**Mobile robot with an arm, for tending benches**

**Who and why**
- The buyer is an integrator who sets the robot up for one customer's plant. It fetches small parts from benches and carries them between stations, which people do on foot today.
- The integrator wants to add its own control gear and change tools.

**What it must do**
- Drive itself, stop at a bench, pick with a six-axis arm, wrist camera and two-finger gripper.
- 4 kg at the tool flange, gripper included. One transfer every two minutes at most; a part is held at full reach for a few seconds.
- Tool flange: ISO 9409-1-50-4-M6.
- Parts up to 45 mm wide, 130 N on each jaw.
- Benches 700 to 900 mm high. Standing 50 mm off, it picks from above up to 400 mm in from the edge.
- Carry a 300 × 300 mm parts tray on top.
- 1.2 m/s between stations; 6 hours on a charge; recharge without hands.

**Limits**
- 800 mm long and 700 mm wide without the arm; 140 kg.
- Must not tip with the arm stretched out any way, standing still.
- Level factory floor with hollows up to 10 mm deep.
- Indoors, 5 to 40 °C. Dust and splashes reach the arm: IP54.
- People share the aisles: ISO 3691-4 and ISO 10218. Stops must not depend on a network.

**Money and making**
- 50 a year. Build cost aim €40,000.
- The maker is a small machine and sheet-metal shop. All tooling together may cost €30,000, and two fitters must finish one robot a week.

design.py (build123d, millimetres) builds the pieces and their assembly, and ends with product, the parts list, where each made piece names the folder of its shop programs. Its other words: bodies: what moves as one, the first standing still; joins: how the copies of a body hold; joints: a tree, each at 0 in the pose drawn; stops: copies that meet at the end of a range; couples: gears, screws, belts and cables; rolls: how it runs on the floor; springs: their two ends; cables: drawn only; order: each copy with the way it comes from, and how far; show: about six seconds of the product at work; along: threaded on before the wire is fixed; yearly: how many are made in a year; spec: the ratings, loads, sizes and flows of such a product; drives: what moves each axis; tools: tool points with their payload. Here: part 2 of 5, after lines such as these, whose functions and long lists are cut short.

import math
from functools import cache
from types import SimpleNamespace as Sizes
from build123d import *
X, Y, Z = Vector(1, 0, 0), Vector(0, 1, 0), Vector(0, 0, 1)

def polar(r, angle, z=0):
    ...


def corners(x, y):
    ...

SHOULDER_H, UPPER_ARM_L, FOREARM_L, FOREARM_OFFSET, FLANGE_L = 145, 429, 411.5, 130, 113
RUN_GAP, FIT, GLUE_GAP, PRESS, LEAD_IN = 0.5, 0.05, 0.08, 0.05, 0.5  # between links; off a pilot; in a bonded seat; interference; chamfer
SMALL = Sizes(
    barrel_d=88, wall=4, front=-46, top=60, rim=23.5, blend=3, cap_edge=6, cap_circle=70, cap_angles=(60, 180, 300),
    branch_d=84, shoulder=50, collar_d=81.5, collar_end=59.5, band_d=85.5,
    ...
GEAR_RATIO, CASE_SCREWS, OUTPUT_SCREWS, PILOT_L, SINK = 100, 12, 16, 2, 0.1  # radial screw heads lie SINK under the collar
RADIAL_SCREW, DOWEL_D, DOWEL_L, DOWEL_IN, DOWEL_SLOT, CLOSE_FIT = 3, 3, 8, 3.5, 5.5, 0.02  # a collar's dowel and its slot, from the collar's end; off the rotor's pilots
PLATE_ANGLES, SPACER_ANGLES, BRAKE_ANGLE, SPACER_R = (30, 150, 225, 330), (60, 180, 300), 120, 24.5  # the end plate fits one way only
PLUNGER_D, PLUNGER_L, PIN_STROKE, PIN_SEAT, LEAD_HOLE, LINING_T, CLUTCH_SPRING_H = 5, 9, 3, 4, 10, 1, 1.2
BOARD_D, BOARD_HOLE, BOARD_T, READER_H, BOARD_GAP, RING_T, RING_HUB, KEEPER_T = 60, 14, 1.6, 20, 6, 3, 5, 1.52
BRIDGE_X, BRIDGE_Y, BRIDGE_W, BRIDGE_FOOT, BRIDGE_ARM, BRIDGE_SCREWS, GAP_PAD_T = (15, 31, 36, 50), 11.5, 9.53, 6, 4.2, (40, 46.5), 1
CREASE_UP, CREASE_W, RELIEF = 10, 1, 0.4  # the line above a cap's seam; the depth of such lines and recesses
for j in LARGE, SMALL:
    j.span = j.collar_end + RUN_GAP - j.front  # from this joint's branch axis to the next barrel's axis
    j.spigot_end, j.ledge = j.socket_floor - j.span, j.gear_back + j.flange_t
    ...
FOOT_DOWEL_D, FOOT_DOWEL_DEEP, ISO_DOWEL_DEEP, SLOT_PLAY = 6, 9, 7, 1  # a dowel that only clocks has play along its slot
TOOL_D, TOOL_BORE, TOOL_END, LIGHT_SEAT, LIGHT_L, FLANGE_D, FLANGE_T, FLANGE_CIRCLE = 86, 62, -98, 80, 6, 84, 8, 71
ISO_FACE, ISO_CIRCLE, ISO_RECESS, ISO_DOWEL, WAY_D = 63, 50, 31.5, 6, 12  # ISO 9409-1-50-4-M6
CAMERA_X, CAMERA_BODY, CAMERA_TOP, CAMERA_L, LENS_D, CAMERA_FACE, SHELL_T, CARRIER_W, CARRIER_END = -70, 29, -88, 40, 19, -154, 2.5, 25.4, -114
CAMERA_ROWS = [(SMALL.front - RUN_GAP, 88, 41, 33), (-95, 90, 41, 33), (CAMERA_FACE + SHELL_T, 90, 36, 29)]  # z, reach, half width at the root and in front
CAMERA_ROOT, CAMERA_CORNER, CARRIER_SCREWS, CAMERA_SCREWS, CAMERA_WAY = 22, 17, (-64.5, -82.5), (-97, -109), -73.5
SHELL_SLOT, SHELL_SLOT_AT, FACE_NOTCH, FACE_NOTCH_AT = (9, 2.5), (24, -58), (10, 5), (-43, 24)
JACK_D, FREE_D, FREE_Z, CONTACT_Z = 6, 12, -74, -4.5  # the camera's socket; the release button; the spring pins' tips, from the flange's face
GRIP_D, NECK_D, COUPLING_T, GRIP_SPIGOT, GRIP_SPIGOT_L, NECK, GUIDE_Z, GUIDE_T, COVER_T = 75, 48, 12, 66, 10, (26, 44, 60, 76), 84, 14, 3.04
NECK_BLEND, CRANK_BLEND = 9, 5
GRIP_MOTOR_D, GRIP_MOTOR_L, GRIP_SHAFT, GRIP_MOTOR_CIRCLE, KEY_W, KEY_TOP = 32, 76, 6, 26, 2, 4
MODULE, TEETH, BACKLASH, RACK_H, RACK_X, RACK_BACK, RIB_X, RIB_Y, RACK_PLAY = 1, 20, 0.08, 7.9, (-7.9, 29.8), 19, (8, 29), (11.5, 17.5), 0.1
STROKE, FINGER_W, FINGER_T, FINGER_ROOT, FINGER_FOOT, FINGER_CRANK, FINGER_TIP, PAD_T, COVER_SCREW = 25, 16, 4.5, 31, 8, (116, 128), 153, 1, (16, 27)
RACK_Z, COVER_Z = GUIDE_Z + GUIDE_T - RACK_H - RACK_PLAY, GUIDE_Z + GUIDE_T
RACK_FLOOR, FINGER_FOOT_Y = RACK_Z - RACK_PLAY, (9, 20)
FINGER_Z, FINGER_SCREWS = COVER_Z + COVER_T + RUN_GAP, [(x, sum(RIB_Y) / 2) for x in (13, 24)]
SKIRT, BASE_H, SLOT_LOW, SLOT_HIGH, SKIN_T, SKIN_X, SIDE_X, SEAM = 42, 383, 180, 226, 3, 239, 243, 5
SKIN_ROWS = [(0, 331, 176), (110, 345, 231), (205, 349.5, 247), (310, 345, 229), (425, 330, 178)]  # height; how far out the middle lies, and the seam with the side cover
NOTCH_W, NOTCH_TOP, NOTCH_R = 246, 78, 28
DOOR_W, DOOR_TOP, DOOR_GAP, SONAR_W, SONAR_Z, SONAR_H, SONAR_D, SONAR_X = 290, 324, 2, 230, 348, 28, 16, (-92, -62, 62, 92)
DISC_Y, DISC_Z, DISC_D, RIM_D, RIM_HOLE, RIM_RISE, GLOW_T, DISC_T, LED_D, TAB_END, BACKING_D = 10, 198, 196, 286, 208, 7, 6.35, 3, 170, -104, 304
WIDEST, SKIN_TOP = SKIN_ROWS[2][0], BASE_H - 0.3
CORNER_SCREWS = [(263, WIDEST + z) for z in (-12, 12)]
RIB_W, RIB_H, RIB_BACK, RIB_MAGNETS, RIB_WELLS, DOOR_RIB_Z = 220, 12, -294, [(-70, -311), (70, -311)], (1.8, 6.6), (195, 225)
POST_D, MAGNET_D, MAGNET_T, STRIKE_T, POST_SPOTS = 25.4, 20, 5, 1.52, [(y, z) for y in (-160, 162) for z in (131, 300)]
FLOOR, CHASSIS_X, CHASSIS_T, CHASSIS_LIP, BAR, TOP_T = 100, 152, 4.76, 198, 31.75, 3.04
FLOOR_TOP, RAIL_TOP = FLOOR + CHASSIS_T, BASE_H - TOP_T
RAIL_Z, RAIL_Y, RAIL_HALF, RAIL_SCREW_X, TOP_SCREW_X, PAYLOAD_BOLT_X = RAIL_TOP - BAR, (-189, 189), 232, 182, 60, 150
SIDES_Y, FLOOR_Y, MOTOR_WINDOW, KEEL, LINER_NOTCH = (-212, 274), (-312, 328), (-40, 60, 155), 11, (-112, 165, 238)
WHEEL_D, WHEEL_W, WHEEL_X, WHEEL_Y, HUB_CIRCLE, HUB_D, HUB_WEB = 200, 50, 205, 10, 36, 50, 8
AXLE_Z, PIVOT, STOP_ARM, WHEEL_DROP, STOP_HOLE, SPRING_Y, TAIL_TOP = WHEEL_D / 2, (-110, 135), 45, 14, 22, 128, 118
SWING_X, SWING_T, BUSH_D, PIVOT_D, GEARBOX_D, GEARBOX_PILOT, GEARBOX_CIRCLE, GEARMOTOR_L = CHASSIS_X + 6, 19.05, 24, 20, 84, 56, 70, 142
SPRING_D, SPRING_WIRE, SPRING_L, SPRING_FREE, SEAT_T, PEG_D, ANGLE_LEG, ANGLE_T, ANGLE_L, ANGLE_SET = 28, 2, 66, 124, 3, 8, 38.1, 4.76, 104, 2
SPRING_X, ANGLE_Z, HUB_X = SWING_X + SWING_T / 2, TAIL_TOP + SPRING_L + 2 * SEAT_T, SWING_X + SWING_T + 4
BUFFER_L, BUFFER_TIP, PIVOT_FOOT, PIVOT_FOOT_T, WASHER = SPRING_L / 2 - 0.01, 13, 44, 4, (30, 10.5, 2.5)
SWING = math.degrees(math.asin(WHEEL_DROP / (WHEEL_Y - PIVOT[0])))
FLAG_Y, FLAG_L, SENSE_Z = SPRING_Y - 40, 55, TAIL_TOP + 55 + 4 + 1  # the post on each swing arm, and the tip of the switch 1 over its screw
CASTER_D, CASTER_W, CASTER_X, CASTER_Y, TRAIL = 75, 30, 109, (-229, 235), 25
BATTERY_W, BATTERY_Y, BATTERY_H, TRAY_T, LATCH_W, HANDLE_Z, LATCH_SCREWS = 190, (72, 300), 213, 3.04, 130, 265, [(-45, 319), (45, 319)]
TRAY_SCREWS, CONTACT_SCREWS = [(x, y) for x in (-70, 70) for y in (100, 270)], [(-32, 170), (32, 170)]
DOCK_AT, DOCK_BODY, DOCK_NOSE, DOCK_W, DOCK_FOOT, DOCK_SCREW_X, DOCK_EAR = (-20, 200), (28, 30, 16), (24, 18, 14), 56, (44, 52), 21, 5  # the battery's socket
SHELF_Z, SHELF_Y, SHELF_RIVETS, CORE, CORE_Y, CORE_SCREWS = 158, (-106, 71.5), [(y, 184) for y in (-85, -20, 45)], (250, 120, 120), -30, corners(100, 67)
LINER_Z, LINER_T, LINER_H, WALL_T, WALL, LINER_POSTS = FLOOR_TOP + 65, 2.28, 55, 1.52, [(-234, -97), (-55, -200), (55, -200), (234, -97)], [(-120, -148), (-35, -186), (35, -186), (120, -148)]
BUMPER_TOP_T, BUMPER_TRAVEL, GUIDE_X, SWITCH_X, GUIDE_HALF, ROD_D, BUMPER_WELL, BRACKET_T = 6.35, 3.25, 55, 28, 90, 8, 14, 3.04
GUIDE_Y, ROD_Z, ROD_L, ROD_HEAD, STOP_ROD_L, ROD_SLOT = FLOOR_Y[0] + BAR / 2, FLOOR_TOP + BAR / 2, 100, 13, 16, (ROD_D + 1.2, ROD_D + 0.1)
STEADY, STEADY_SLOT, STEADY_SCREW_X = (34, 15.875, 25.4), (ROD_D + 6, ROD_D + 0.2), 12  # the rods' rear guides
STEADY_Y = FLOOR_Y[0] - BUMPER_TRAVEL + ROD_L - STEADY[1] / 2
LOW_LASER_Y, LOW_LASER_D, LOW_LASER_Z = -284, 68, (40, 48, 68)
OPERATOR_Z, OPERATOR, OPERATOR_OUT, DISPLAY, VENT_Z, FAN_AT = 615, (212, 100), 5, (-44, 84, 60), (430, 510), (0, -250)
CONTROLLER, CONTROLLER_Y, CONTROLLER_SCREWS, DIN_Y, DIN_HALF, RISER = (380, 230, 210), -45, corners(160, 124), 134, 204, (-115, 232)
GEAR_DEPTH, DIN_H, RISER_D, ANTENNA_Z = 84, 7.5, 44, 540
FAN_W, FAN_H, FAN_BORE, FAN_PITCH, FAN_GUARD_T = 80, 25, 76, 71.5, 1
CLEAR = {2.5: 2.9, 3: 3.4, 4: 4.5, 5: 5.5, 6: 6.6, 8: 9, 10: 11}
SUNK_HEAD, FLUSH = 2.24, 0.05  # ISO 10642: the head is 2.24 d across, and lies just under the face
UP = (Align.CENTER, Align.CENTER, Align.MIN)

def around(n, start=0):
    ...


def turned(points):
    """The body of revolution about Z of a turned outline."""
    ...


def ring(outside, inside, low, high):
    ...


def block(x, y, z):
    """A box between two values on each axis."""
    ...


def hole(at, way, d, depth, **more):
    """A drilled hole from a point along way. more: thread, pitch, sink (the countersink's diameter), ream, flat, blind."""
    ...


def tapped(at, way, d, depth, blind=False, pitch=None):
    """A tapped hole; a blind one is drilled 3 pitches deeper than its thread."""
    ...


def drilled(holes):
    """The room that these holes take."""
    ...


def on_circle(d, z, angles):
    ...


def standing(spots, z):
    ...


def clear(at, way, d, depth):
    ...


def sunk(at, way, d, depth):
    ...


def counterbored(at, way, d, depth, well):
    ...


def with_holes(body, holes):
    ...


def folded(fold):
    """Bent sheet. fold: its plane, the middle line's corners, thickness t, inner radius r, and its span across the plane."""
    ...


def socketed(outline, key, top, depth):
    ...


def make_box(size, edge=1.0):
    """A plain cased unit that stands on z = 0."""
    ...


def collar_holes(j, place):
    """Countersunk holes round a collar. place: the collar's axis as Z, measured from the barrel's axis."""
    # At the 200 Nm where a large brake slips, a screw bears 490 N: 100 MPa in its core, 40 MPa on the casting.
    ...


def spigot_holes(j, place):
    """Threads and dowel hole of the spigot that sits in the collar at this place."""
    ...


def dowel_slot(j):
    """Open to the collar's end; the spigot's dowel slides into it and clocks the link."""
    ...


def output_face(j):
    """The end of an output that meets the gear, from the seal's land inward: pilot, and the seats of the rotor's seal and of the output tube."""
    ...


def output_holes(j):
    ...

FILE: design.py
def make_motor_ring(j):
    seat, low, high = j.hub_pilot + 2 * CLOSE_FIT, j.hub_top - PILOT_L, j.rings + RING_T
    return turned([(seat, low, 0.3), (j.motor_ring_d, low), (j.motor_ring_d, high), (j.output_ring_d + 1, high), (j.output_ring_d + 1, j.hub_top), (seat, j.hub_top)])


def output_ring_holes(j):
    return [tapped((0, j.ring_hub / 2, j.tube_top - RING_HUB / 2), -Y, 2.5, (j.ring_hub - j.tube_bearing[0]) / 2 + 0.2)]


def make_output_ring(j):
    """Stands on the tube bearing's inner ring; with its set screw loosened, the output draws out of the joint."""
    bore, nose, high = j.tube_bearing[0], j.tube_race - 0.4, j.rings + RING_T
    outline = [(bore, j.hub_top, 0.3), (nose, j.hub_top), (nose, j.rings), (j.output_ring_d, j.rings), (j.output_ring_d, high), (j.ring_hub, high), (j.ring_hub, j.tube_top), (bore, j.tube_top)]
    return with_holes(turned(outline), output_ring_holes(j))


def round_board(bore):
    with BuildSketch() as board:
        Circle(BOARD_D / 2)
        Circle(bore / 2, mode=Mode.SUBTRACT)
        with Locations(*on_circle(2 * SPACER_R, 0, SPACER_ANGLES)):
            Circle(2.7 / 2, mode=Mode.SUBTRACT)
    return board.sketch


def make_reader(j):
    """Reads both encoder rings."""
    with BuildPart() as part:
        extrude(round_board(j.ring_hub + 1.5), amount=BOARD_T)
    return part.part


BRIDGE_TOP = READER_H + BOARD_T + BOARD_GAP - GAP_PAD_T


def bridge_holes():
    return [clear((x, 0, BRIDGE_FOOT), -Z, 3, BRIDGE_FOOT) for x in BRIDGE_SCREWS]


def make_heat_bridge():
    """Two of them lead a large joint's 6.5 W from under the drive board's half bridges into the end plate; at 5 K/W with pads and board, that is 33 K."""
    tip, inner, outer, heel = BRIDGE_X
    with BuildPart() as part:
        with BuildSketch(Plane.XZ):
            Polygon((inner, 0), (heel, 0), (heel, BRIDGE_FOOT), (outer, BRIDGE_FOOT), (outer, BRIDGE_TOP), (tip, BRIDGE_TOP), (tip, BRIDGE_TOP - BRIDGE_ARM), (inner, BRIDGE_TOP - BRIDGE_ARM), align=None)
        extrude(amount=BRIDGE_W / 2, both=True)
        add(drilled(bridge_holes()), mode=Mode.SUBTRACT)
    return part.part


def make_gap_pad():
    return block((BRIDGE_X[0], BOARD_D / 2 - 2), (-BRIDGE_W / 2, BRIDGE_W / 2), (BRIDGE_TOP, BRIDGE_TOP + GAP_PAD_T))


def make_drive_board():
    with BuildPart() as part:
        extrude(round_board(BOARD_HOLE), amount=BOARD_T)
    return part.part


def make_socket(size):
    """A keyed socket with its plug in it."""
    with BuildPart() as part:
        Box(*size, align=UP)
        with Locations((size[0] / 2, 0, size[2] / 2)):
            Box(1, 2, size[2] / 2, align=UP, mode=Mode.SUBTRACT)
    return part.part


def flange_outline(j):
    top = j.front - RUN_GAP
    return [(j.spigot_bore, j.spigot_end, LEAD_IN), (j.socket_d - FIT, j.spigot_end, LEAD_IN), (j.socket_d - FIT, top, 0.3), (j.seal_d, top), *output_face(j)]


def flange_holes(j):
    return output_holes(j) + spigot_holes(j, Pos(0, 0, -j.span))


def make_flange(j):
    return with_holes(turned(flange_outline(j)), flange_holes(j))


def bush(seat, bore, length, lip=1):
    """A flanged bush that keeps a cable off the edge of its hole; it goes in along Z."""
    return turned([(bore, -1), (seat + 2 * lip, -1), (seat + 2 * lip, 0), (seat, 0), (seat, length), (bore, length)])


def make_grommet(hole_d, bore, grip, lip=2):
    """A rubber bush, tight in its hole, with a barb that catches behind the wall."""
    seat = hole_d + 0.2
    with BuildPart() as part:
        add(bush(seat, bore, grip, lip))
        add(turned([(bore, grip), (seat + 0.8, grip), (hole_d - 0.4, grip + 1.2), (bore, grip + 1.2)]))
    return part.part


def make_lead_grommet(j):
    return make_grommet(LEAD_HOLE, LEAD_HOLE - 2.5, j.plate_t + PILOT_L, 0.6)


def tube_outline(j):
    """Its foot is pressed into the output as far as the shoulder; its head slides in the bearing. Both mouths are broken for the wires."""
    bore, foot, head, low, neck = j.tube_d - 2 * j.tube_wall, j.tube_bearing[0] + PRESS, j.tube_bearing[0] - CLOSE_FIT, j.gear_face - j.web + LEAD_IN, j.hub_floor - 1
    return [(bore, low, 0.3), (foot, low, 0.3), (foot, j.tube_seat), (j.tube_d, j.tube_seat), (j.tube_d, neck), (head, neck), (head, j.tube_top, 0.3), (bore, j.tube_top, 0.3)]


def make_output_tube(j):
    """Carries the harness through the rotor, and the output's angle back to the encoder."""
    return turned(tube_outline(j))


def make_set_screw(d, length):
    return socketed([(0, -length), (d, -length, 0.12 * d), (d, 0), (0, 0)], round(d) / 2 + 0.3, 0, 0.45 * d)


# ---------------------------------------------------------------- tool end and camera
TOOL_COLLAR = Pos(0, 0, -SMALL.span)


def tool_housing_outline():
    j = SMALL
    end, shoulder, floor = j.collar_end - j.span, j.shoulder - j.span, j.spigot_end
    return [(j.socket_d, end, LEAD_IN), (j.socket_d, floor), (TOOL_BORE, floor), (TOOL_BORE, TOOL_END, LEAD_IN), (LIGHT_SEAT, TOOL_END, LEAD_IN), (LIGHT_SEAT, TOOL_END + LIGHT_L),
            (TOOL_D, TOOL_END + LIGHT_L), (TOOL_D, shoulder), (j.collar_d, shoulder), (j.collar_d, end)]


def tool_housing_holes():
    wall = (TOOL_D - TOOL_BORE) / 2
    return (collar_holes(SMALL, TOOL_COLLAR) + [tapped(p, Z, 4, 9, blind=True) for p in on_circle(FLANGE_CIRCLE, TOOL_END, around(4, 45))]
            + [tapped((-TOOL_D / 2, 0, z), X, 4, wall + 0.5) for z in CARRIER_SCREWS] + [tapped((-TOOL_D / 2, 0, CAMERA_WAY), X, JACK_D, wall + 0.5)]
            + [hole((TOOL_D / 2, 0, FREE_Z), -X, FREE_D, wall + 1), hole((LIGHT_SEAT / 2, 0, TOOL_END + LIGHT_L / 2), -X, 3, wall)])


def make_tool_housing():
    with BuildPart() as part:
        add(turned(tool_housing_outline()))
        add(dowel_slot(SMALL).moved(TOOL_COLLAR), mode=Mode.SUBTRACT)
        add(drilled(tool_housing_holes()), mode=Mode.SUBTRACT)
    return part.part


def make_free_button():
    body, wall = FREE_D - GLUE_GAP, (TOOL_D - TOOL_BORE) / 2
    return turned([(0, -wall - 2), (body, -wall - 2, LEAD_IN), (body, 0), (FREE_D + 2, 0), (FREE_D + 2, 1, LEAD_IN), (FREE_D - 3, 1), (FREE_D - 3, 0.5), (0, 0.5)])


def make_light_ring():
    return ring(TOOL_D - 0.4, LIGHT_SEAT + 0.1, TOOL_END, TOOL_END + LIGHT_L)


def tool_flange_outline():
    face = -FLANGE_L
    return [(WAY_D, TOOL_END + PILOT_L, LEAD_IN), (TOOL_BORE - FIT, TOOL_END + PILOT_L, LEAD_IN), (TOOL_BORE - FIT, TOOL_END), (FLANGE_D, TOOL_END, 0.3), (FLANGE_D, TOOL_END - FLANGE_T, 2),
            (ISO_FACE, TOOL_END - FLANGE_T), (ISO_FACE, face, LEAD_IN), (ISO_RECESS, face, LEAD_IN), (ISO_RECESS, face + 6), (WAY_D, face + 6, LEAD_IN)]


TOOL_BOARD_H, TOOL_BOARD_SCREWS = 6, on_circle(22, TOOL_END + PILOT_L, (45, 225))


def tool_flange_holes():
    return ([clear(p, Z, 4, FLANGE_T) for p in on_circle(FLANGE_CIRCLE, TOOL_END - FLANGE_T, around(4, 45))]
            + [tapped(p, Z, 6, 11, blind=True) for p in on_circle(ISO_CIRCLE, -FLANGE_L, around(4, 45))] + [hole((ISO_CIRCLE / 2, 0, -FLANGE_L), Z, ISO_DOWEL, ISO_DOWEL_DEEP, ream=True, blind=True)]
            + [tapped(p, -Z, 3, 5.5, blind=True) for p in TOOL_BOARD_SCREWS])


def make_tool_flange():
    """ISO 9409-1-50-4-M6."""
    return with_holes(turned(tool_flange_outline()), tool_flange_holes())


def make_tool_socket():
    """Spring pins in the flange's recess, drawn as one nose; they meet the tool's contacts as it goes on."""
    body, floor, top, tip = WAY_D - GLUE_GAP, 6 - FLANGE_L, TOOL_END + PILOT_L, -FLANGE_L - CONTACT_Z
    return turned([(0, tip), (WAY_D - 3, tip), (WAY_D - 3, floor - 0.8), (WAY_D + 3, floor - 0.8), (WAY_D + 3, floor), (body, floor), (body, top, LEAD_IN), (0, top)])


def make_tool_board():
    """The tool's input and output module: 24 V for gripper and light ring, and the release button's input."""
    return with_holes(ring(TOOL_BORE - 8, WAY_D, TOOL_END + PILOT_L, TOOL_END + PILOT_L + TOOL_BOARD_H), [clear(p, Z, 3, TOOL_BOARD_H) for p in TOOL_BOARD_SCREWS])


CARRIER_X, CARRIER_TOP = CAMERA_X + CAMERA_BODY / 2, CAMERA_ROWS[0][0] - SHELL_T
SHELL_SCREWS = [Vector(CARRIER_X + 7, y, CARRIER_TOP) for y in (-8, 8)]


def carrier_holes():
    thick = -TOOL_D / 2 - CARRIER_X
    return ([h for z in CARRIER_SCREWS for h in counterbored((CARRIER_X, 0, z), X, 4, thick + 0.5, 4.5)] + [clear((CARRIER_X, 0, CAMERA_WAY), X, JACK_D, thick + 0.5)]
            + [h for z in CAMERA_SCREWS for h in counterbored((-TOOL_D / 2, 0, z), -X, 3, thick, 4.5)] + [tapped(p, -Z, 3, 7, blind=True) for p in SHELL_SCREWS])


JACK_L = -CARRIER_X - TOOL_BORE / 2 + 7


def make_camera_socket():
    """Coaxial feed-through with a jack at each end; the camera plugs into it before its shell goes on."""
    return turned([(0, 0), (JACK_D, 0, LEAD_IN), (JACK_D, JACK_L, LEAD_IN), (0, JACK_L)])


def make_camera_carrier():
    with BuildPart() as part:
        with BuildSketch(Plane.XY.offset(CARRIER_END)):
            with Locations((CARRIER_X, 0)):
                Rectangle(-CARRIER_X, CARRIER_W, align=(Align.MIN, Align.CENTER))
            Circle(TOOL_D / 2, mode=Mode.SUBTRACT)
        extrude(amount=CARRIER_TOP - CARRIER_END)
        add(drilled(carrier_holes()), mode=Mode.SUBTRACT)
    return part.part


def camera_holes():
    return [tapped((CARRIER_X, 0, z), -X, 3, 5) for z in CAMERA_SCREWS]


def make_camera():
    with BuildPart() as part:
        with Locations((CAMERA_X, 0, CAMERA_TOP - CAMERA_L)):
            add(make_box((CAMERA_BODY, CAMERA_BODY, CAMERA_L), 4))
        add(turned([(0, CAMERA_FACE + 2), (LENS_D - 4, CAMERA_FACE + 1), (LENS_D, CAMERA_FACE + 0.5), (LENS_D, CAMERA_TOP - CAMERA_L), (0, CAMERA_TOP - CAMERA_L)]).moved(Pos(CAMERA_X, 0)))
        add(drilled(camera_holes()), mode=Mode.SUBTRACT)
    return part.part


def camera_section(z, reach, root, front, inset=0):
    with BuildSketch(Plane.XY.offset(z)) as section:
        Polygon((inset - CAMERA_ROOT, root - inset), (inset - reach, front - inset), (inset - reach, inset - front), (inset - CAMERA_ROOT, inset - root), align=None)
        fillet(section.vertices().sort_by(Axis.X)[:2], CAMERA_CORNER - inset)
    return section.sketch


FACE_SCREWS = [Vector(-58, y, CAMERA_FACE + SHELL_T) for y in (-27, 27)]


def shell_holes():
    return [sunk(p + Z * SHELL_T, -Z, 3, SHELL_T) for p in SHELL_SCREWS] + [hole(p, Z, 4, 7, flat=True) for p in FACE_SCREWS]


def make_camera_shell():
    with BuildPart() as part:
        loft([camera_section(*row) for row in CAMERA_ROWS], ruled=True)
        loft([camera_section(min(z, CARRIER_TOP), *row, SHELL_T) for z, *row in CAMERA_ROWS], ruled=True, mode=Mode.SUBTRACT)
        extrude(camera_section(*CAMERA_ROWS[1], -1) - camera_section(*CAMERA_ROWS[1], RELIEF), amount=CREASE_W / 2, both=True, mode=Mode.SUBTRACT)  # the seam
        with BuildSketch(Plane.YZ.offset(CAMERA_X)), Locations(*((s * SHELL_SLOT_AT[0], SHELL_SLOT_AT[1]) for s in (-1, 1))):
            SlotOverall(*SHELL_SLOT, rotation=90)
        extrude(amount=CAMERA_X, mode=Mode.SUBTRACT)
        Cylinder(TOOL_D / 2 + 0.4, -2 * CAMERA_FACE, mode=Mode.SUBTRACT)
        with Locations(*FACE_SCREWS):
            Cylinder(4.5, 9, align=UP)
        add(drilled(shell_holes()), mode=Mode.SUBTRACT)
    return part.part


def make_camera_face():
    """The white face round the lens, with the wall that closes the shell toward the gripper."""
    with BuildPart() as part:
        extrude(camera_section(*CAMERA_ROWS[-1]), amount=SHELL_T, dir=-Z)
        add(ring(TOOL_D + 2 * SHELL_T + 0.8, 0, CAMERA_ROWS[-1][0], CARRIER_END - 1) & block((CAMERA_X, 0), (-30, 30), (CAMERA_FACE, 0)))
        with Locations(*((FACE_NOTCH_AT[0], s * FACE_NOTCH_AT[1], CAMERA_FACE) for s in (-1, 1))):
            Cylinder(FACE_NOTCH[0] / 2 + 1.5, FACE_NOTCH[1] + 1.5, align=UP)
            Cylinder(FACE_NOTCH[0] / 2, FACE_NOTCH[1], align=UP, mode=Mode.SUBTRACT)
        Cylinder(TOOL_D / 2 + 0.4, -3 * CAMERA_FACE, mode=Mode.SUBTRACT)
        add(drilled([hole((CAMERA_X, 0, CAMERA_FACE), Z, LENS_D + 0.6, SHELL_T), hole((CAMERA_X - 9, 20, CAMERA_FACE), Z, 3, SHELL_T)]), mode=Mode.SUBTRACT)
        add(drilled([sunk(p - Z * SHELL_T, Z, 3, SHELL_T) for p in FACE_SCREWS]), mode=Mode.SUBTRACT)
    return part.part


# ---------------------------------------------------------------- gripper
def coupling_outline():
    top, well, floor = COUPLING_T + GRIP_SPIGOT_L, GRIP_MOTOR_D + 3, GUIDE_Z - GRIP_MOTOR_L - 2
    return [(WAY_D, -4, LEAD_IN), (ISO_RECESS - FIT, -4, LEAD_IN), (ISO_RECESS - FIT, 0), (GRIP_D, 0, 1), (GRIP_D, COUPLING_T, 0.3), (GRIP_SPIGOT - FIT, COUPLING_T), (GRIP_SPIGOT - FIT, top, LEAD_IN),
            (well, top, LEAD_IN), (well, floor), (WAY_D, floor, LEAD_IN)]


GRIP_RADIAL = [polar(1, a) for a in around(4)]
GRIP_RADIAL_Z, COUPLING_WELL = COUPLING_T + 5.5, 11


def coupling_holes():
    top = COUPLING_T + GRIP_SPIGOT_L
    return ([h for p in on_circle(ISO_CIRCLE, top, around(4, 45)) for h in counterbored(p, -Z, 6, top, COUPLING_WELL)]
            + [tapped(w * (GRIP_SPIGOT / 2) + Z * GRIP_RADIAL_Z, -w, 4, 9, blind=True) for w in GRIP_RADIAL])


def make_coupling():
    """Fits ISO 9409-1-50-4-M6."""
    with BuildPart() as part:
        add(turned(coupling_outline()))
        add(drilled(coupling_holes()), mode=Mode.SUBTRACT)
        with BuildSketch():  # the dowel's slot points at the pilot
            with Locations((0, ISO_CIRCLE / 2)):
                SlotCenterToCenter(SLOT_PLAY, ISO_DOWEL + FIT, rotation=90)
        extrude(amount=ISO_DOWEL_DEEP, mode=Mode.SUBTRACT)
    return part.part


def grip_body_outline():
    top, bore = COUPLING_T + GRIP_SPIGOT_L + 0.3, GRIP_MOTOR_D + 3
    return [(GRIP_SPIGOT, COUPLING_T, LEAD_IN), (GRIP_D, COUPLING_T, 0.3), *zip((GRIP_D, NECK_D, NECK_D, GRIP_D), NECK), (GRIP_D, GUIDE_Z, 0.3),
            (bore, GUIDE_Z, LEAD_IN), (bore, NECK[1] - 4), (GRIP_SPIGOT - 4, top), (GRIP_SPIGOT, top)]


def grip_body_holes():
    return ([hole(w * (GRIP_D / 2) + Z * GRIP_RADIAL_Z, -w, CLEAR[4], (GRIP_D - GRIP_SPIGOT) / 2 + 1, sink=SUNK_HEAD * 4 + 2 * SINK) for w in GRIP_RADIAL]
            + [tapped((x, y, GUIDE_Z), -Z, 3, 6, blind=True) for x, y in corners(*COVER_SCREW)])


def make_grip_body():
    with BuildPart() as part:
        add(turned(grip_body_outline()))
        fillet([e for e in part.edges().filter_by(GeomType.CIRCLE) if e.radius > NECK_D / 2 - 1 and NECK[0] - 1 < e.center().Z < GUIDE_Z - 1], NECK_BLEND)
        add(drilled(grip_body_holes()), mode=Mode.SUBTRACT)
    return part.part


def grip_motor_holes():
    return [tapped(p, -Z, 3, 6) for p in on_circle(GRIP_MOTOR_CIRCLE, GUIDE_Z, around(4, 45))]


def make_grip_motor():
    back = GUIDE_Z - GRIP_MOTOR_L
    return with_holes(turned([(0, back), (GRIP_MOTOR_D, back, 1), (GRIP_MOTOR_D, GUIDE_Z), (15.95, GUIDE_Z), (15.95, GUIDE_Z + 2), (GRIP_SHAFT + 0.05, GUIDE_Z + 2), (GRIP_SHAFT + 0.05, GUIDE_Z - 12), (0, GUIDE_Z - 12)]), grip_motor_holes())


def make_tool_plug():
    """Contact rings on the motor's back, which reach through the coupling; they fit at any angle."""
    back = GUIDE_Z - GRIP_MOTOR_L
    return turned([(0, CONTACT_Z), (WAY_D - 0.6, CONTACT_Z, 1), (WAY_D - 0.6, back - 1), (WAY_D + 8, back - 1), (WAY_D + 8, back), (0, back)])


def make_grip_shaft():
    with BuildPart() as part:
        add(ring(GRIP_SHAFT - 0.03, 0, GUIDE_Z - 11.9, COVER_Z - 0.5))
        add(block((0, KEY_TOP - 0.1), (0.02 - KEY_W / 2, KEY_W / 2 - 0.02), (RACK_Z + 0.5, COVER_Z - 1)))
    return part.part


def guide_outline():
    return [(16, GUIDE_Z, LEAD_IN), (GRIP_D, GUIDE_Z, 0.3), (GRIP_D, COVER_Z, 0.3), (MODULE * (TEETH + 3), COVER_Z), (MODULE * (TEETH + 3), RACK_FLOOR), (16, RACK_FLOOR)]


def guide_holes():
    floor = RACK_FLOOR
    return [clear((x, y, COVER_Z), -Z, 3, GUIDE_T) for x, y in corners(*COVER_SCREW)] + [hole(p, -Z, CLEAR[3], floor - GUIDE_Z, sink=SUNK_HEAD * 3 + 2 * FLUSH, above=0.01) for p in on_circle(GRIP_MOTOR_CIRCLE, floor, around(4, 45))]


def guide_channels():
    """Two channels for the racks, and the pinion's room between them."""
    inner = MODULE * (TEETH / 2 - 1)
    with BuildSketch(Plane.XY.offset(RACK_FLOOR)) as channels:
        with Locations(*((0, side * (inner + RACK_BACK) / 2) for side in (1, -1))):
            Rectangle(2 * GRIP_D, RACK_BACK - inner + 2 * RACK_PLAY)
        Rectangle(GRIP_MOTOR_CIRCLE + 6, 2 * RACK_BACK - 2)
    return channels.sketch


def make_grip_guide():
    with BuildPart() as part:
        add(turned(guide_outline()))
        extrude(guide_channels(), amount=GUIDE_T, mode=Mode.SUBTRACT)
        add(drilled(guide_holes()), mode=Mode.SUBTRACT)
    return part.part


def cover_holes():
    return [sunk((x, y, COVER_Z + COVER_T), -Z, 3, COVER_T) for x, y in corners(*COVER_SCREW)]


def make_grip_cover():
    """Holds the racks in; the ends of its slots stop them."""
    with BuildPart() as part:
        with BuildSketch(Plane.XY.offset(COVER_Z)):
            Circle(GRIP_D / 2)
            for side in 1, -1:
                with Locations((side * (sum(RIB_X) - STROKE) / 2, side * sum(RIB_Y) / 2)):
                    Rectangle(RIB_X[1] - RIB_X[0] + STROKE + 0.3, RIB_Y[1] - RIB_Y[0] + 0.6, mode=Mode.SUBTRACT)
        extrude(amount=COVER_T)
        add(drilled(cover_holes()), mode=Mode.SUBTRACT)
    return part.part


PINION_SPAN = (RACK_Z + 0.2, COVER_Z - 0.3)


def make_pinion():
    """Involute teeth, 20 degrees; a tooth points along X, over the keyway."""
    pitch_r, pressure = MODULE * TEETH / 2, math.radians(20)
    base_r, root_r, tip_r = pitch_r * math.cos(pressure), pitch_r - 1.25 * MODULE, pitch_r + MODULE
    involute = lambda r: math.tan(math.acos(base_r / r)) - math.acos(base_r / r)
    half = lambda r: math.degrees((math.pi * MODULE / 2 - BACKLASH) / (2 * pitch_r) + involute(pitch_r) - involute(max(r, base_r)))
    with BuildPart() as part:
        with BuildSketch(Plane.XY.offset(PINION_SPAN[0])):
            with BuildLine():
                for a in around(TEETH):
                    for side in -1, 1:
                        flank = [polar(r, a + side * half(r)) for r in (root_r, base_r, (base_r + tip_r) / 2, tip_r)]
                        Line(*flank[:2])
                        ThreePointArc(*flank[1:])
                    RadiusArc(polar(tip_r, a + half(tip_r)), polar(tip_r, a - half(tip_r)), tip_r)
                    RadiusArc(polar(root_r, a + 360 / TEETH - half(root_r)), polar(root_r, a + half(root_r)), root_r)
            make_face()
            Circle(GRIP_SHAFT / 2, mode=Mode.SUBTRACT)
            Rectangle(KEY_TOP, KEY_W, align=(Align.MIN, Align.CENTER), mode=Mode.SUBTRACT)
        extrude(amount=PINION_SPAN[1] - PINION_SPAN[0])
    return part.part


def rack_holes():
    return [tapped((x, y, FINGER_Z), -Z, 3, FINGER_Z - RACK_Z) for x, y in FINGER_SCREWS]


def make_rack():
    """Its teeth point to -Y, with a gap at x = 0; its rib rises through the cover and carries the finger."""
    line, pitch, slope = MODULE * TEETH / 2, math.pi * MODULE, math.tan(math.radians(20))
    width = lambda depth: pitch / 4 + BACKLASH / 2 - depth * slope
    with BuildPart() as part:
        add(block(RACK_X, (line - MODULE, RACK_BACK), (RACK_Z, RACK_Z + RACK_H)))
        with BuildSketch(Plane.XY.offset(RACK_Z)):
            with Locations(*((k * pitch, line) for k in range(round(RACK_X[0] / pitch), round(RACK_X[1] / pitch) + 1))):
                Polygon((-width(-MODULE), -MODULE), (width(-MODULE), -MODULE), (width(1.25 * MODULE), 1.25 * MODULE), (-width(1.25 * MODULE), 1.25 * MODULE), align=None)
        extrude(amount=RACK_H, mode=Mode.SUBTRACT)
        add(block(RIB_X, RIB_Y, (RACK_Z + RACK_H, FINGER_Z)))
        add(drilled(rack_holes()), mode=Mode.SUBTRACT)
    return part.part


def finger_holes():
    return [clear((x, y, FINGER_Z + FINGER_FOOT), -Z, 3, FINGER_FOOT) for x, y in FINGER_SCREWS]


def make_finger():
    """Its heel carries the blade's moment sideways into the foot, which lies on the rack."""
    tip, heel, foot_z = STROKE + PAD_T, STROKE + RUN_GAP, (FINGER_Z, FINGER_Z + FINGER_FOOT)
    blade = [(FINGER_ROOT, FINGER_CRANK[0]), (tip, FINGER_CRANK[1]), (tip, FINGER_TIP)]
    with BuildPart() as part:
        with BuildSketch(Plane.XZ):
            Polygon(*((heel, z) for z in foot_z), (FINGER_ROOT, foot_z[1]), *blade, *((x + FINGER_T, z) for x, z in blade[::-1]), (FINGER_ROOT + FINGER_T, FINGER_Z), align=None)
            fillet(vertices().filter_by(lambda v: round(v.Y) in FINGER_CRANK or round(v.X) == FINGER_ROOT), CRANK_BLEND)
        extrude(amount=FINGER_W / 2, both=True)
        add(block((heel, FINGER_ROOT + FINGER_T), (0, FINGER_FOOT_Y[1]), foot_z))
        add(block((RIB_X[0] + 1, heel), FINGER_FOOT_Y, foot_z))
        add(drilled(finger_holes()), mode=Mode.SUBTRACT)
    return part.part


def make_pad():
    with BuildPart() as part:
        with BuildSketch():
            RectangleRounded(FINGER_TIP - FINGER_CRANK[1] - 3, FINGER_W - 1, 2)
        extrude(amount=PAD_T)
    return part.part


# ---------------------------------------------------------------- base: covers
TAIL = Rot(0, 0, 180)
ACROSS = Location(Plane.YZ)  # Z of a turned outline along X


def skin_row(z):
    """How far out the middle and the seam lie at this height: a curve through the rows."""
    weights = [math.prod((z - other[0]) / (row[0] - other[0]) for other in SKIN_ROWS if other is not row) for row in SKIN_ROWS]
    return [sum(w * row[k] for w, row in zip(weights, SKIN_ROWS)) for k in (1, 2)]


def plan_curve(z, inset):
    middle, seam = skin_row(z)
    rise = middle - seam
    half = [(0, 0), (80, 7), (150, 26), (186, 40 + 0.04 * rise), (214, 0.5 * rise + 18), (SKIN_X, rise), (SKIN_X + 11, 1.2 * rise + 8)]
    plan = Edge.make_spline([Vector(x, y - middle, z) for x, y in [(-x, y) for x, y in half[:0:-1]] + half], parameters=[-350, -310, -255, -200, -155, -80, 0, 80, 155, 200, 255, 310, 350])
    return [plan.position_at(k / 24) + Z.cross(plan.tangent_at(k / 24)) * inset for k in range(25)]


def plan_section(z, inset):
    points = plan_curve(z, inset)
    back = [points[-1], Vector(points[-1].X, -60, z), Vector(points[0].X, -60, z), points[0]]
    return Wire([Edge.make_spline(points, parameters=list(range(25))), *(Edge.make_line(a, b) for a, b in zip(back, back[1:]))])


@cache
def nose(inset=0):
    """The base's outer body ahead of the side covers, lofted through plan sections; the tail is the same, turned round."""
    return Solid.make_loft([plan_section(z, inset) for z in range(0, 421, 70)])


def skin(half_width, low, high):
    """A field of the formed wall."""
    return (nose() & block((-half_width, half_width), (-400, -150), (low, high))) - nose(SKIN_T)


def make_front_cover():
    with BuildPart() as part:
        add(skin(SKIN_X, SLOT_HIGH, SKIN_TOP))
    return part.part


def bumper_notch():
    with BuildSketch(Plane.XZ) as notch:
        RectangleRounded(NOTCH_W, 2 * NOTCH_TOP, NOTCH_R)
    return notch.sketch


def make_bumper():
    with BuildPart() as part:
        add(skin(SKIN_X, SKIRT, SLOT_LOW))
        extrude(bumper_notch(), amount=400, mode=Mode.SUBTRACT)
    return part.part


def sonar_window():
    with BuildSketch(Plane.XZ) as window:
        with Locations((0, SONAR_Z)):
            SlotOverall(SONAR_W, SONAR_H)
    return window.sketch


def make_rear_cover():
    with BuildPart() as part:
        add(skin(SKIN_X, DOOR_TOP + DOOR_GAP, SKIN_TOP))
        extrude(sonar_window(), amount=400, mode=Mode.SUBTRACT)
    return part.part


def make_left_corner():
    with BuildPart() as part:
        add(skin(SKIN_X, SKIRT, DOOR_TOP))
        split(bisect_by=Plane.YZ.offset(DOOR_W / 2 + DOOR_GAP))
    return part.part


def make_right_corner():
    with BuildPart() as part:
        add(mirror(make_left_corner(), Plane.YZ, mode=Mode.PRIVATE))
    return part.part


def make_corner_rib():
    """Bonded at the corner's widest, where it fits either way up."""
    body = block((CHASSIS_X, CHASSIS_LIP), (-400, 11 - CORNER_SCREWS[0][0]), (WIDEST - 20, WIDEST + 20)) & nose(SKIN_T + 0.2)
    return with_holes(body, [hole((CHASSIS_X, -y, z), X, 5, 12, flat=True) for y, z in CORNER_SCREWS])


def make_battery_door():
    with BuildPart() as part:
        add(skin(DOOR_W / 2, SKIRT, DOOR_TOP))
    return part.part


def rib(z, half_width=RIB_W / 2, back=RIB_BACK):
    """A block that is bonded to the inside of a curved cover."""
    return block((-half_width, half_width), (-400, back), z) & nose(SKIN_T + GLUE_GAP)


def make_cover_rib():
    """Its magnets hang the cover under the top plate, whose strikes drop into the recesses and locate it."""
    wells = (MAGNET_D + 4.5, RIB_WELLS[0]), (MAGNET_D + 0.5, RIB_WELLS[1])
    return with_holes(rib((RAIL_TOP - RIB_H, RAIL_TOP)), [hole(p, -Z, d, depth, flat=True) for p in standing(RIB_MAGNETS, RAIL_TOP) for d, depth in wells])


DOOR_MAGNETS = [Vector(x, -BATTERY_Y[1] - TRAY_T, sum(DOOR_RIB_Z) / 2) for x in (-45, 45)]


def make_door_rib():
    with BuildPart() as part:
        add(rib(DOOR_RIB_Z, LATCH_W / 2, DOOR_MAGNETS[0].Y - RUN_GAP))
        add([block((x - 13, x + 13), (-336, -312), (0, BASE_H)) for x in (-45, -15, 15, 45)], mode=Mode.SUBTRACT)
        add(drilled([hole(p, -Y, MAGNET_D + 0.5, MAGNET_T, flat=True) for p in DOOR_MAGNETS]), mode=Mode.SUBTRACT)
    return part.part


SONAR_FACE = -316


def make_sonar_bezel():
    with BuildPart() as part:
        add(rib((SONAR_Z - SONAR_H / 2 - 5, SONAR_Z + SONAR_H / 2 + 5), SONAR_W / 2 + 7, SONAR_FACE + 6))
        with BuildSketch(Plane.XZ.offset(-SONAR_FACE)):
            with Locations((0, SONAR_Z)):
                SlotOverall(SONAR_W, SONAR_H)
        extrude(amount=50, mode=Mode.SUBTRACT)
        add(drilled([hole((x, SONAR_FACE, SONAR_Z), Y, SONAR_D + 0.3, 7) for x in SONAR_X]), mode=Mode.SUBTRACT)
    return part.part


def make_sonar():
    return turned([(0, -2), (SONAR_D, -2, 1), (SONAR_D, 6), (SONAR_D + 4, 6), (SONAR_D + 4, 14), (0, 14)])


def side_outline():
    """The side cover seen from outside, as (y, z): its ends follow the curved covers, and the scanner's slot runs into the light disc."""
    heights = SKIRT, (SKIRT + BASE_H) / 2, BASE_H
    ends = [(skin_row(z)[1] - SEAM, z) for z in heights]
    with BuildSketch() as outline:
        with BuildLine():
            rear, front = ThreePointArc(*ends), ThreePointArc(*((-y, z) for y, z in ends))
            Line(rear @ 0, front @ 0)
            Line(rear @ 1, front @ 1)
        make_face()
        with Locations((DISC_Y, DISC_Z)):
            Circle(RIM_HOLE / 2, mode=Mode.SUBTRACT)
        with Locations((0, SLOT_LOW)):
            Rectangle(400, SLOT_HIGH - SLOT_LOW, align=(Align.MAX, Align.MIN), mode=Mode.SUBTRACT)
        fillet(outline.vertices(), 5)
    return outline.sketch


def side_face(x):
    """All that lies inward of the side cover's face: flat at x, and rising in a cone round the light disc."""
    return turned([(0, 200), (800, 200), (800, x), (RIM_D, x), (RIM_HOLE - 4, x + RIM_RISE), (0, x + RIM_RISE)]).moved(Pos(0, DISC_Y, DISC_Z) * ACROSS)


def make_right_cover():
    with BuildPart() as part:
        extrude(Plane.YZ.offset(SIDE_X - 10) * side_outline(), amount=30)
        add(side_face(SIDE_X), mode=Mode.INTERSECT)
        add(side_face(SIDE_X - SKIN_T), mode=Mode.SUBTRACT)
    return part.part


def make_left_cover():
    with BuildPart() as part:
        add(mirror(make_right_cover(), Plane.YZ, mode=Mode.PRIVATE))
    return part.part


SLOT_MIDDLE = (SLOT_LOW + SLOT_HIGH) / 2 - DISC_Z


def make_disc_backing():
    """Bonded behind the side cover; it carries the light disc."""
    with BuildPart() as part:
        with BuildSketch():
            Circle(BACKING_D / 2)
            with Locations((TAB_END - DISC_Y, SLOT_MIDDLE - 5)):
                Rectangle(100, SLOT_HIGH - SLOT_LOW + 24, align=(Align.MAX, Align.CENTER), mode=Mode.SUBTRACT)
            with Locations((0, LED_D / 2 - 12)):
                Circle(4, mode=Mode.SUBTRACT)
        extrude(amount=DISC_T)
    return part.part

def make_diffuser():
    """Lit from its inner edge; its tab closes the end of the scanner's slot."""
    with BuildPart() as part:
        with BuildSketch():
            Circle(RIM_HOLE / 2 - 1)
            with Locations((TAB_END - DISC_Y, SLOT_MIDDLE)):
                Rectangle(20, SLOT_HIGH - SLOT_LOW - 2, align=(Align.MIN, Align.CENTER))
            Circle(LED_D / 2, mode=Mode.SUBTRACT)
        extrude(amount=GLOW_T)
    return part.part


def make_light_disc():
    return ring(DISC_D, 0, 0, DISC_T)


def make_led_ring():
    return ring(LED_D - 1, LED_D - 18, 0, 4)


def cover_post_outline():
    end = SIDE_X - SKIN_T - STRIKE_T - RUN_GAP
    return [(0, CHASSIS_X), (POST_D, CHASSIS_X), (POST_D, end), (0, end)]


def cover_post_holes():
    end = cover_post_outline()[-1][1]
    return [tapped(Z * CHASSIS_X, Z, 6, 14, blind=True), hole(Z * end, -Z, MAGNET_D + 0.5, MAGNET_T - RUN_GAP, flat=True, blind=True)]


def make_cover_post():
    return with_holes(turned(cover_post_outline()), cover_post_holes())


def make_strike():
    return ring(MAGNET_D + 4, 0, 0, STRIKE_T)


FROM_BEHIND = Plane(origin=(0, 0, 0), x_dir=-X, z_dir=Y)  # sections across the robot, running from front to rear
SIDEWAYS = Plane.YZ  # sections along the robot


def mirrored(half):
    return [(-x, z) for x, z in half[::-1]] + half


CHASSIS_FOLD = Sizes(plane=FROM_BEHIND, t=CHASSIS_T, r=1.5 * CHASSIS_T, span=FLOOR_Y,
                     points=mirrored([(CHASSIS_X - CHASSIS_T / 2, FLOOR + CHASSIS_T / 2), (CHASSIS_X - CHASSIS_T / 2, RAIL_Z - CHASSIS_T / 2), (CHASSIS_LIP, RAIL_Z - CHASSIS_T / 2)]))
STOP_SPOT, ANGLE_SCREWS = (PIVOT[0] + STOP_ARM, PIVOT[1]), [(SPRING_Y + y, ANGLE_Z + 25) for y in (-11, 11)]
GROMMET_HOLE, LED_WAY = 18, (DISC_Y, DISC_Z + LED_D / 2 - 10.5)
GUIDE_SCREWS, LOW_LASER_SCREWS = [(x, GUIDE_Y) for x in (-78, 78)], [(x, LOW_LASER_Y + 20) for x in (-20, 20)]
STEADY_SCREWS = [(x + s * STEADY_SCREW_X, STEADY_Y) for x in (-GUIDE_X, GUIDE_X) for s in (-1, 1)]


def chassis_holes():
    floor = lambda kind, d, spots: [kind((x, y, FLOOR_TOP), -Z, d, CHASSIS_T) for x, y in spots]
    side = lambda kind, d, spots: [kind((s * CHASSIS_X, y, z), -X * s, d, CHASSIS_T) for s in (-1, 1) for y, z in spots]
    return (floor(hole, 12.5, [(x, y) for x in (-CASTER_X, CASTER_X) for y in CASTER_Y]) + floor(tapped, 4, LINER_POSTS + LATCH_SCREWS + CONTACT_SCREWS + STEADY_SCREWS) + floor(tapped, 3, TRAY_SCREWS)
            + floor(clear, 6, GUIDE_SCREWS) + floor(clear, 4, LOW_LASER_SCREWS) + floor(hole, 12, [(0, LOW_LASER_Y + 18)])
            + side(hole, 10.2, [PIVOT]) + side(tapped, 6, [STOP_SPOT]) + side(hole, 5, SHELF_RIVETS) + side(clear, 6, POST_SPOTS) + side(clear, 4, CORNER_SCREWS) + side(hole, GROMMET_HOLE, [LED_WAY])
            + [clear((x, y, RAIL_Z), -Z, 6, CHASSIS_T) for x in (-RAIL_SCREW_X, RAIL_SCREW_X) for y in RAIL_Y])


def make_chassis():
    """One hat section: floor, two sides, and lips for the payload rails."""
    flat = CHASSIS_X - CHASSIS_T - CHASSIS_FOLD.r - 2
    with BuildPart() as part:
        add(folded(CHASSIS_FOLD))
        with BuildSketch(Plane.XY.offset(FLOOR - 1)):
            Polygon(*mirrored([(GUIDE_HALF + 5, FLOOR_Y[0]), (flat, FLOOR_Y[0] + 45), (flat, SIDES_Y[0]), (CHASSIS_LIP + 5, SIDES_Y[0]), (CHASSIS_LIP + 5, SIDES_Y[1]), (flat, SIDES_Y[1]), (LATCH_W / 2 + 5, FLOOR_Y[1])]), align=None)
        extrude(amount=BASE_H, dir=Z, mode=Mode.INTERSECT)
        with BuildSketch(SIDEWAYS):
            with Locations(((MOTOR_WINDOW[0] + MOTOR_WINDOW[1]) / 2, 0)):
                RectangleRounded(MOTOR_WINDOW[1] - MOTOR_WINDOW[0], 2 * MOTOR_WINDOW[2], 30)
            with Locations((LINER_NOTCH[0], LINER_NOTCH[1])):
                RectangleRounded(200, LINER_NOTCH[2] - LINER_NOTCH[1], 6, align=(Align.MAX, Align.MIN))
            with Locations(*ANGLE_SCREWS):
                SlotCenterToCenter(2 * ANGLE_SET, CLEAR[6], rotation=90)  # by which the drive wheels' load is set
        extrude(amount=CHASSIS_LIP, both=True, mode=Mode.SUBTRACT)
        add(block((-KEEL, KEEL), MOTOR_WINDOW[:2], (FLOOR, FLOOR_TOP)))
        add(drilled(chassis_holes()), mode=Mode.SUBTRACT)
    return part.part


SHELF_FOLD = Sizes(plane=FROM_BEHIND, t=TRAY_T, r=4, span=SHELF_Y, points=mirrored([(CHASSIS_X - CHASSIS_T - TRAY_T / 2, SHELF_Z + TRAY_T / 2), (CHASSIS_X - CHASSIS_T - TRAY_T / 2, SHELF_Z + 38)]))
SHELF_TOP, MOTOR_LEAD, CHARGE_LEAD = SHELF_Z + TRAY_T, (60, 55), 20
SHELF_WAYS = [Vector(x, MOTOR_LEAD[1], SHELF_TOP) for x in (-MOTOR_LEAD[0], CHARGE_LEAD, MOTOR_LEAD[0])]
DOCK_SCREWS = [(DOCK_AT[0] + s * DOCK_SCREW_X, DOCK_FOOT[1]) for s in (-1, 1)]


def shelf_holes():
    return ([hole((s * (CHASSIS_X - CHASSIS_T), y, z), -X * s, 5, TRAY_T) for s in (-1, 1) for y, z in SHELF_RIVETS] + [tapped((x, CORE_Y + y, SHELF_TOP), -Z, 3, TRAY_T) for x, y in CORE_SCREWS]
            + [hole(p, -Z, GROMMET_HOLE, TRAY_T) for p in SHELF_WAYS] + [tapped(p, -Z, 4, TRAY_T) for p in standing(DOCK_SCREWS, SHELF_TOP)])


def make_shelf():
    return with_holes(folded(SHELF_FOLD), shelf_holes())


TRAY_FOLD = Sizes(plane=FROM_BEHIND, t=TRAY_T, r=4, span=(BATTERY_Y[0], BATTERY_Y[1] - 6), points=mirrored([((BATTERY_W + TRAY_T) / 2 + RUN_GAP, FLOOR_TOP + TRAY_T / 2), ((BATTERY_W + TRAY_T) / 2 + RUN_GAP, FLOOR_TOP + 40)]))
BATTERY_Z = FLOOR_TOP + TRAY_T


def tray_holes():
    return [sunk((x, y, BATTERY_Z), -Z, 3, TRAY_T) for x, y in TRAY_SCREWS]


def make_battery_tray():
    return with_holes(folded(TRAY_FOLD), tray_holes())


LATCH_TOP = HANDLE_Z + 4 + TRAY_T / 2
LATCH_FOLD = Sizes(plane=SIDEWAYS, t=TRAY_T, r=4, span=(-LATCH_W / 2, LATCH_W / 2),
                   points=[(BATTERY_Y[1] - 20, LATCH_TOP), (BATTERY_Y[1] + TRAY_T / 2, LATCH_TOP), (BATTERY_Y[1] + TRAY_T / 2, FLOOR_TOP + TRAY_T / 2), (FLOOR_Y[1], FLOOR_TOP + TRAY_T / 2)])


def latch_holes():
    return [clear((x, y, BATTERY_Z), -Z, 4, TRAY_T) for x, y in LATCH_SCREWS]


def make_battery_latch():
    """Steel: it keeps the battery in, its lip in the handle keeps it down, and the door's magnets hold on it."""
    return with_holes(folded(LATCH_FOLD), latch_holes())


DOCK_Y = SHELF_Y[1] - TRAY_T
DOCK = Location(Plane(origin=(DOCK_AT[0], DOCK_Y, DOCK_AT[1]), x_dir=-X, z_dir=Y))  # on the bracket's front, looking at the battery
DOCK_FOLD = Sizes(plane=SIDEWAYS, t=TRAY_T, r=4, span=(DOCK_AT[0] - DOCK_W / 2, DOCK_AT[0] + DOCK_W / 2),
                  points=[(DOCK_FOOT[0], SHELF_TOP + TRAY_T / 2), (DOCK_Y + TRAY_T / 2, SHELF_TOP + TRAY_T / 2), (DOCK_Y + TRAY_T / 2, DOCK_AT[1] + DOCK_BODY[1] / 2 + 2)])


def dock_nose(play):
    """The room that the socket's nose takes, in the bracket and in the battery."""
    return make_box((DOCK_NOSE[0] + play, DOCK_NOSE[1] + play, BATTERY_Y[0] - DOCK_Y + DOCK_NOSE[2] + play), 4)


def socket_bracket_holes():
    return [clear(p, Z, 4, TRAY_T) for p in standing(DOCK_SCREWS, SHELF_TOP)] + [tapped((x, DOCK_Y, DOCK_AT[1]), Y, 4, TRAY_T) for x, _ in DOCK_SCREWS]


def make_socket_bracket():
    with BuildPart() as part:
        add(folded(DOCK_FOLD))
        add(dock_nose(2).moved(DOCK), mode=Mode.SUBTRACT)
        add(drilled(socket_bracket_holes()), mode=Mode.SUBTRACT)
    return part.part


def make_battery_socket():
    """Blind-mating: its insert floats by 1 in its frame, and its chamfer finds the battery's recess."""
    with BuildPart() as part:
        add(dock_nose(0))
        chamfer(part.faces().sort_by(Axis.Z)[-1].edges(), 2)
        Box(*DOCK_BODY, align=(Align.CENTER, Align.CENTER, Align.MAX))
        Box(DOCK_W - 4, 12, DOCK_EAR, align=(Align.CENTER, Align.CENTER, Align.MAX))
        add(drilled([clear((s * DOCK_SCREW_X, 0, 0), -Z, 4, DOCK_EAR) for s in (-1, 1)]), mode=Mode.SUBTRACT)
    return part.part


def make_battery():
    with BuildPart() as part:
        with BuildSketch(FROM_BEHIND.offset(BATTERY_Y[0])):
            with Locations((0, BATTERY_Z + BATTERY_H / 2)):
                RectangleRounded(BATTERY_W, BATTERY_H, 6)
        extrude(amount=BATTERY_Y[1] - BATTERY_Y[0])
        add(block((-70, 70), (BATTERY_Y[1] - 22, BATTERY_Y[1]), (HANDLE_Z, HANDLE_Z + 30)), mode=Mode.SUBTRACT)
        add(dock_nose(0.1).moved(DOCK), mode=Mode.SUBTRACT)
    return part.part


def footed(size, spots, d, foot_t=3):
    """A cased unit with a foot plate that is screwed down at these spots."""
    with BuildPart() as unit:
        add(make_box(size, 4))
        with BuildSketch():
            RectangleRounded(size[0], 2 * spots[-1][1] + 2.6 * d, 3)
            with Locations(*spots):
                Circle(CLEAR[d] / 2, mode=Mode.SUBTRACT)
        extrude(amount=foot_t)
    return unit.part


def make_core():
    return footed(CORE, CORE_SCREWS, 3)


def contact_holes():
    return [clear((x, y, FLOOR - 8), Z, 4, 8) for x, y in CONTACT_SCREWS]


def make_charge_contacts():
    y = CONTACT_SCREWS[0][1]
    with BuildPart() as part:
        add([block((-42, 42), (y - 30, y + 30), (FLOOR - 8, FLOOR)), block((-24, 24), (y - 30, y + 30), (SKIRT + 4, FLOOR - 8))])
        add([block((x - 8, x + 8), (y - 26, y + 26), (SKIRT, SKIRT + 4)) for x in (-12, 12)])
        add(drilled(contact_holes()), mode=Mode.SUBTRACT)
    return part.part


def rail_holes():
    both = lambda x: (-x, x)
    return ([tapped((x, 0, 0), Z, 6, 14, blind=True) for x in both(RAIL_SCREW_X)] + [tapped((x, 0, BAR), -Z, 3, 9, blind=True) for x in both(TOP_SCREW_X)]
            + [tapped((x, 0, BAR), -Z, 8, 16, blind=True) for x in both(PAYLOAD_BOLT_X)] + [tapped((x, -BAR / 2, BAR / 2), Y, 6, 14, blind=True) for x in both(30)])


def make_rail():
    return with_holes(block((-RAIL_HALF, RAIL_HALF), (-BAR / 2, BAR / 2), (0, BAR)), rail_holes())


def top_plate_holes():
    return ([sunk((x, y, BASE_H), -Z, 3, TOP_T) for x in (-TOP_SCREW_X, TOP_SCREW_X) for y in RAIL_Y] + [clear((x, y, BASE_H), -Z, 8, TOP_T) for x in (-PAYLOAD_BOLT_X, PAYLOAD_BOLT_X) for y in RAIL_Y]
            + [hole((*RISER, BASE_H), -Z, RISER_D, TOP_T), hole((*FAN_AT, BASE_H), -Z, FAN_BORE, TOP_T)])


def make_top_plate():
    with BuildPart() as part:
        with BuildSketch(Plane.XY.offset(RAIL_TOP)):
            front = Face(plan_section(BASE_H, SKIN_T + 0.6)).moved(Pos(0, 0, -BASE_H))
            add([front, front.moved(TAIL)])
            Rectangle(2 * SIDE_X, 200)
            Rectangle(2 * (SIDE_X - SKIN_T - 0.6), 800, mode=Mode.INTERSECT)
        extrude(amount=TOP_T)
        add(drilled(top_plate_holes()), mode=Mode.SUBTRACT)
    return part.part


# ---------------------------------------------------------------- base: drive units and casters
def swing_holes():
    """In the arm's own plane: X along the robot, Y up, Z from its middle across."""
    top, play = SWING_T / 2, 2 * math.degrees(math.asin((STOP_HOLE - ROD_HEAD) / 4 / STOP_ARM))
    stop = Vector(*PIVOT, top) + polar(STOP_ARM, SWING - play)  # the stop screw only catches the arm as it falls
    return [hole(stop, -Z, STOP_HOLE, SWING_T)] + [clear(Vector(WHEEL_Y, AXLE_Z, top) + p, -Z, 6, SWING_T) for p in on_circle(GEARBOX_CIRCLE, 0, around(4, 45))]


def swing_outline():
    with BuildSketch() as outline:
        with Locations(PIVOT):
            Circle(21)
        with Locations((WHEEL_Y, AXLE_Z)):
            Circle(GEARBOX_D / 2 + 3)
        Polygon((PIVOT[0], PIVOT[1] + 21), (STOP_SPOT[0] + 10, PIVOT[1] + 21), (WHEEL_Y + 15, AXLE_Z + 40), (WHEEL_Y + 60, TAIL_TOP), (SPRING_Y + 16, TAIL_TOP), (SPRING_Y + 16, TAIL_TOP - 24),
                (WHEEL_Y + 15, AXLE_Z - 40), (WHEEL_Y - 25, AXLE_Z - 34), (PIVOT[0] - 8, PIVOT[1] - 18), align=None)
    return outline.sketch


def seat_peg_hole():
    return hole((SPRING_Y, TAIL_TOP, 0), -Y, PEG_D, 8, ream=True, blind=True)


def flag_hole():
    """For the post that the upper stop's switch looks at."""
    return tapped((FLAG_Y, TAIL_TOP, 0), -Y, 4, 10, blind=True)


def make_swing_arm():
    """The same on both sides."""
    with BuildPart() as part:
        with BuildSketch():
            add(swing_outline())
            with Locations(PIVOT):
                Circle(BUSH_D / 2, mode=Mode.SUBTRACT)
            with Locations((WHEEL_Y, AXLE_Z)):
                Circle(GEARBOX_PILOT / 2, mode=Mode.SUBTRACT)
        extrude(amount=SWING_T / 2, both=True)
        add(drilled([*swing_holes(), seat_peg_hole(), flag_hole()]), mode=Mode.SUBTRACT)
    return part.part


def bush_outline():
    start, end = CHASSIS_X + PIVOT_FOOT_T + 0.1, SWING_X + SWING_T
    return [(PIVOT_D, start, 0.3), (32, start), (32, SWING_X), (BUSH_D + 0.07, SWING_X), (BUSH_D + 0.07, end, LEAD_IN), (PIVOT_D, end, 0.3)]


def make_pivot_bush():
    return turned(bush_outline())


PIVOT_END = SWING_X + SWING_T + 0.1


def pivot_outline():
    """Its foot spreads the wheel's moment into the chassis; its play allows for the bush closing as it is pressed in."""
    d, neck = PIVOT_D - 0.14, CHASSIS_X + PIVOT_FOOT_T
    return [(10.2, CHASSIS_X), (PIVOT_FOOT, CHASSIS_X, LEAD_IN), (PIVOT_FOOT, neck, LEAD_IN), (d, neck), (d, PIVOT_END, LEAD_IN), (10.2, PIVOT_END)]


def make_wide_washer():
    return ring(*WASHER[:2], 0, WASHER[2])


def make_pivot():
    return turned(pivot_outline())


def spring_seat_outline():
    """The spring keeps it on its shoulder; on a level floor the tips of two seats bear on each other."""
    guide, peg, top = SPRING_D - 2 * SPRING_WIRE - 0.8, PEG_D + 0.03, SEAT_T + BUFFER_L
    return [(0, -4.5), (peg, -4.5, LEAD_IN), (peg, 0), (SPRING_D - 0.5, 0), (SPRING_D - 0.5, SEAT_T), (guide, SEAT_T), (guide, SEAT_T + 6), (BUFFER_TIP, top), (0, top)]


def make_spring_seat():
    return turned(spring_seat_outline())


def make_drive_spring():
    return ring(SPRING_D, SPRING_D - 2 * SPRING_WIRE, 0, SPRING_L)


def spring_bracket_holes():
    """From the angle's corner: X outward, Z up."""
    switch = [clear((SPRING_X - CHASSIS_X, y, 0), Z, 8, ANGLE_T) for y in (FLAG_Y - SPRING_Y, SPRING_Y - FLAG_Y)]  # one is used on each side
    return [hole((SPRING_X - CHASSIS_X, 0, 0), Z, PEG_D, ANGLE_T, ream=True)] + [clear((ANGLE_T, y - SPRING_Y, z - ANGLE_Z), -X, 6, ANGLE_T) for y, z in ANGLE_SCREWS] + switch


def make_spring_bracket():
    with BuildPart() as part:
        add([block((0, ANGLE_LEG), (-ANGLE_L / 2, ANGLE_L / 2), (0, ANGLE_T)), block((0, ANGLE_T), (-ANGLE_L / 2, ANGLE_L / 2), (0, ANGLE_LEG))])
        add(drilled(spring_bracket_holes()), mode=Mode.SUBTRACT)
    return part.part


def gearmotor_holes():
    return [tapped(p, -Z, 6, 14) for p in on_circle(GEARBOX_CIRCLE, SWING_X, around(4, 45))]
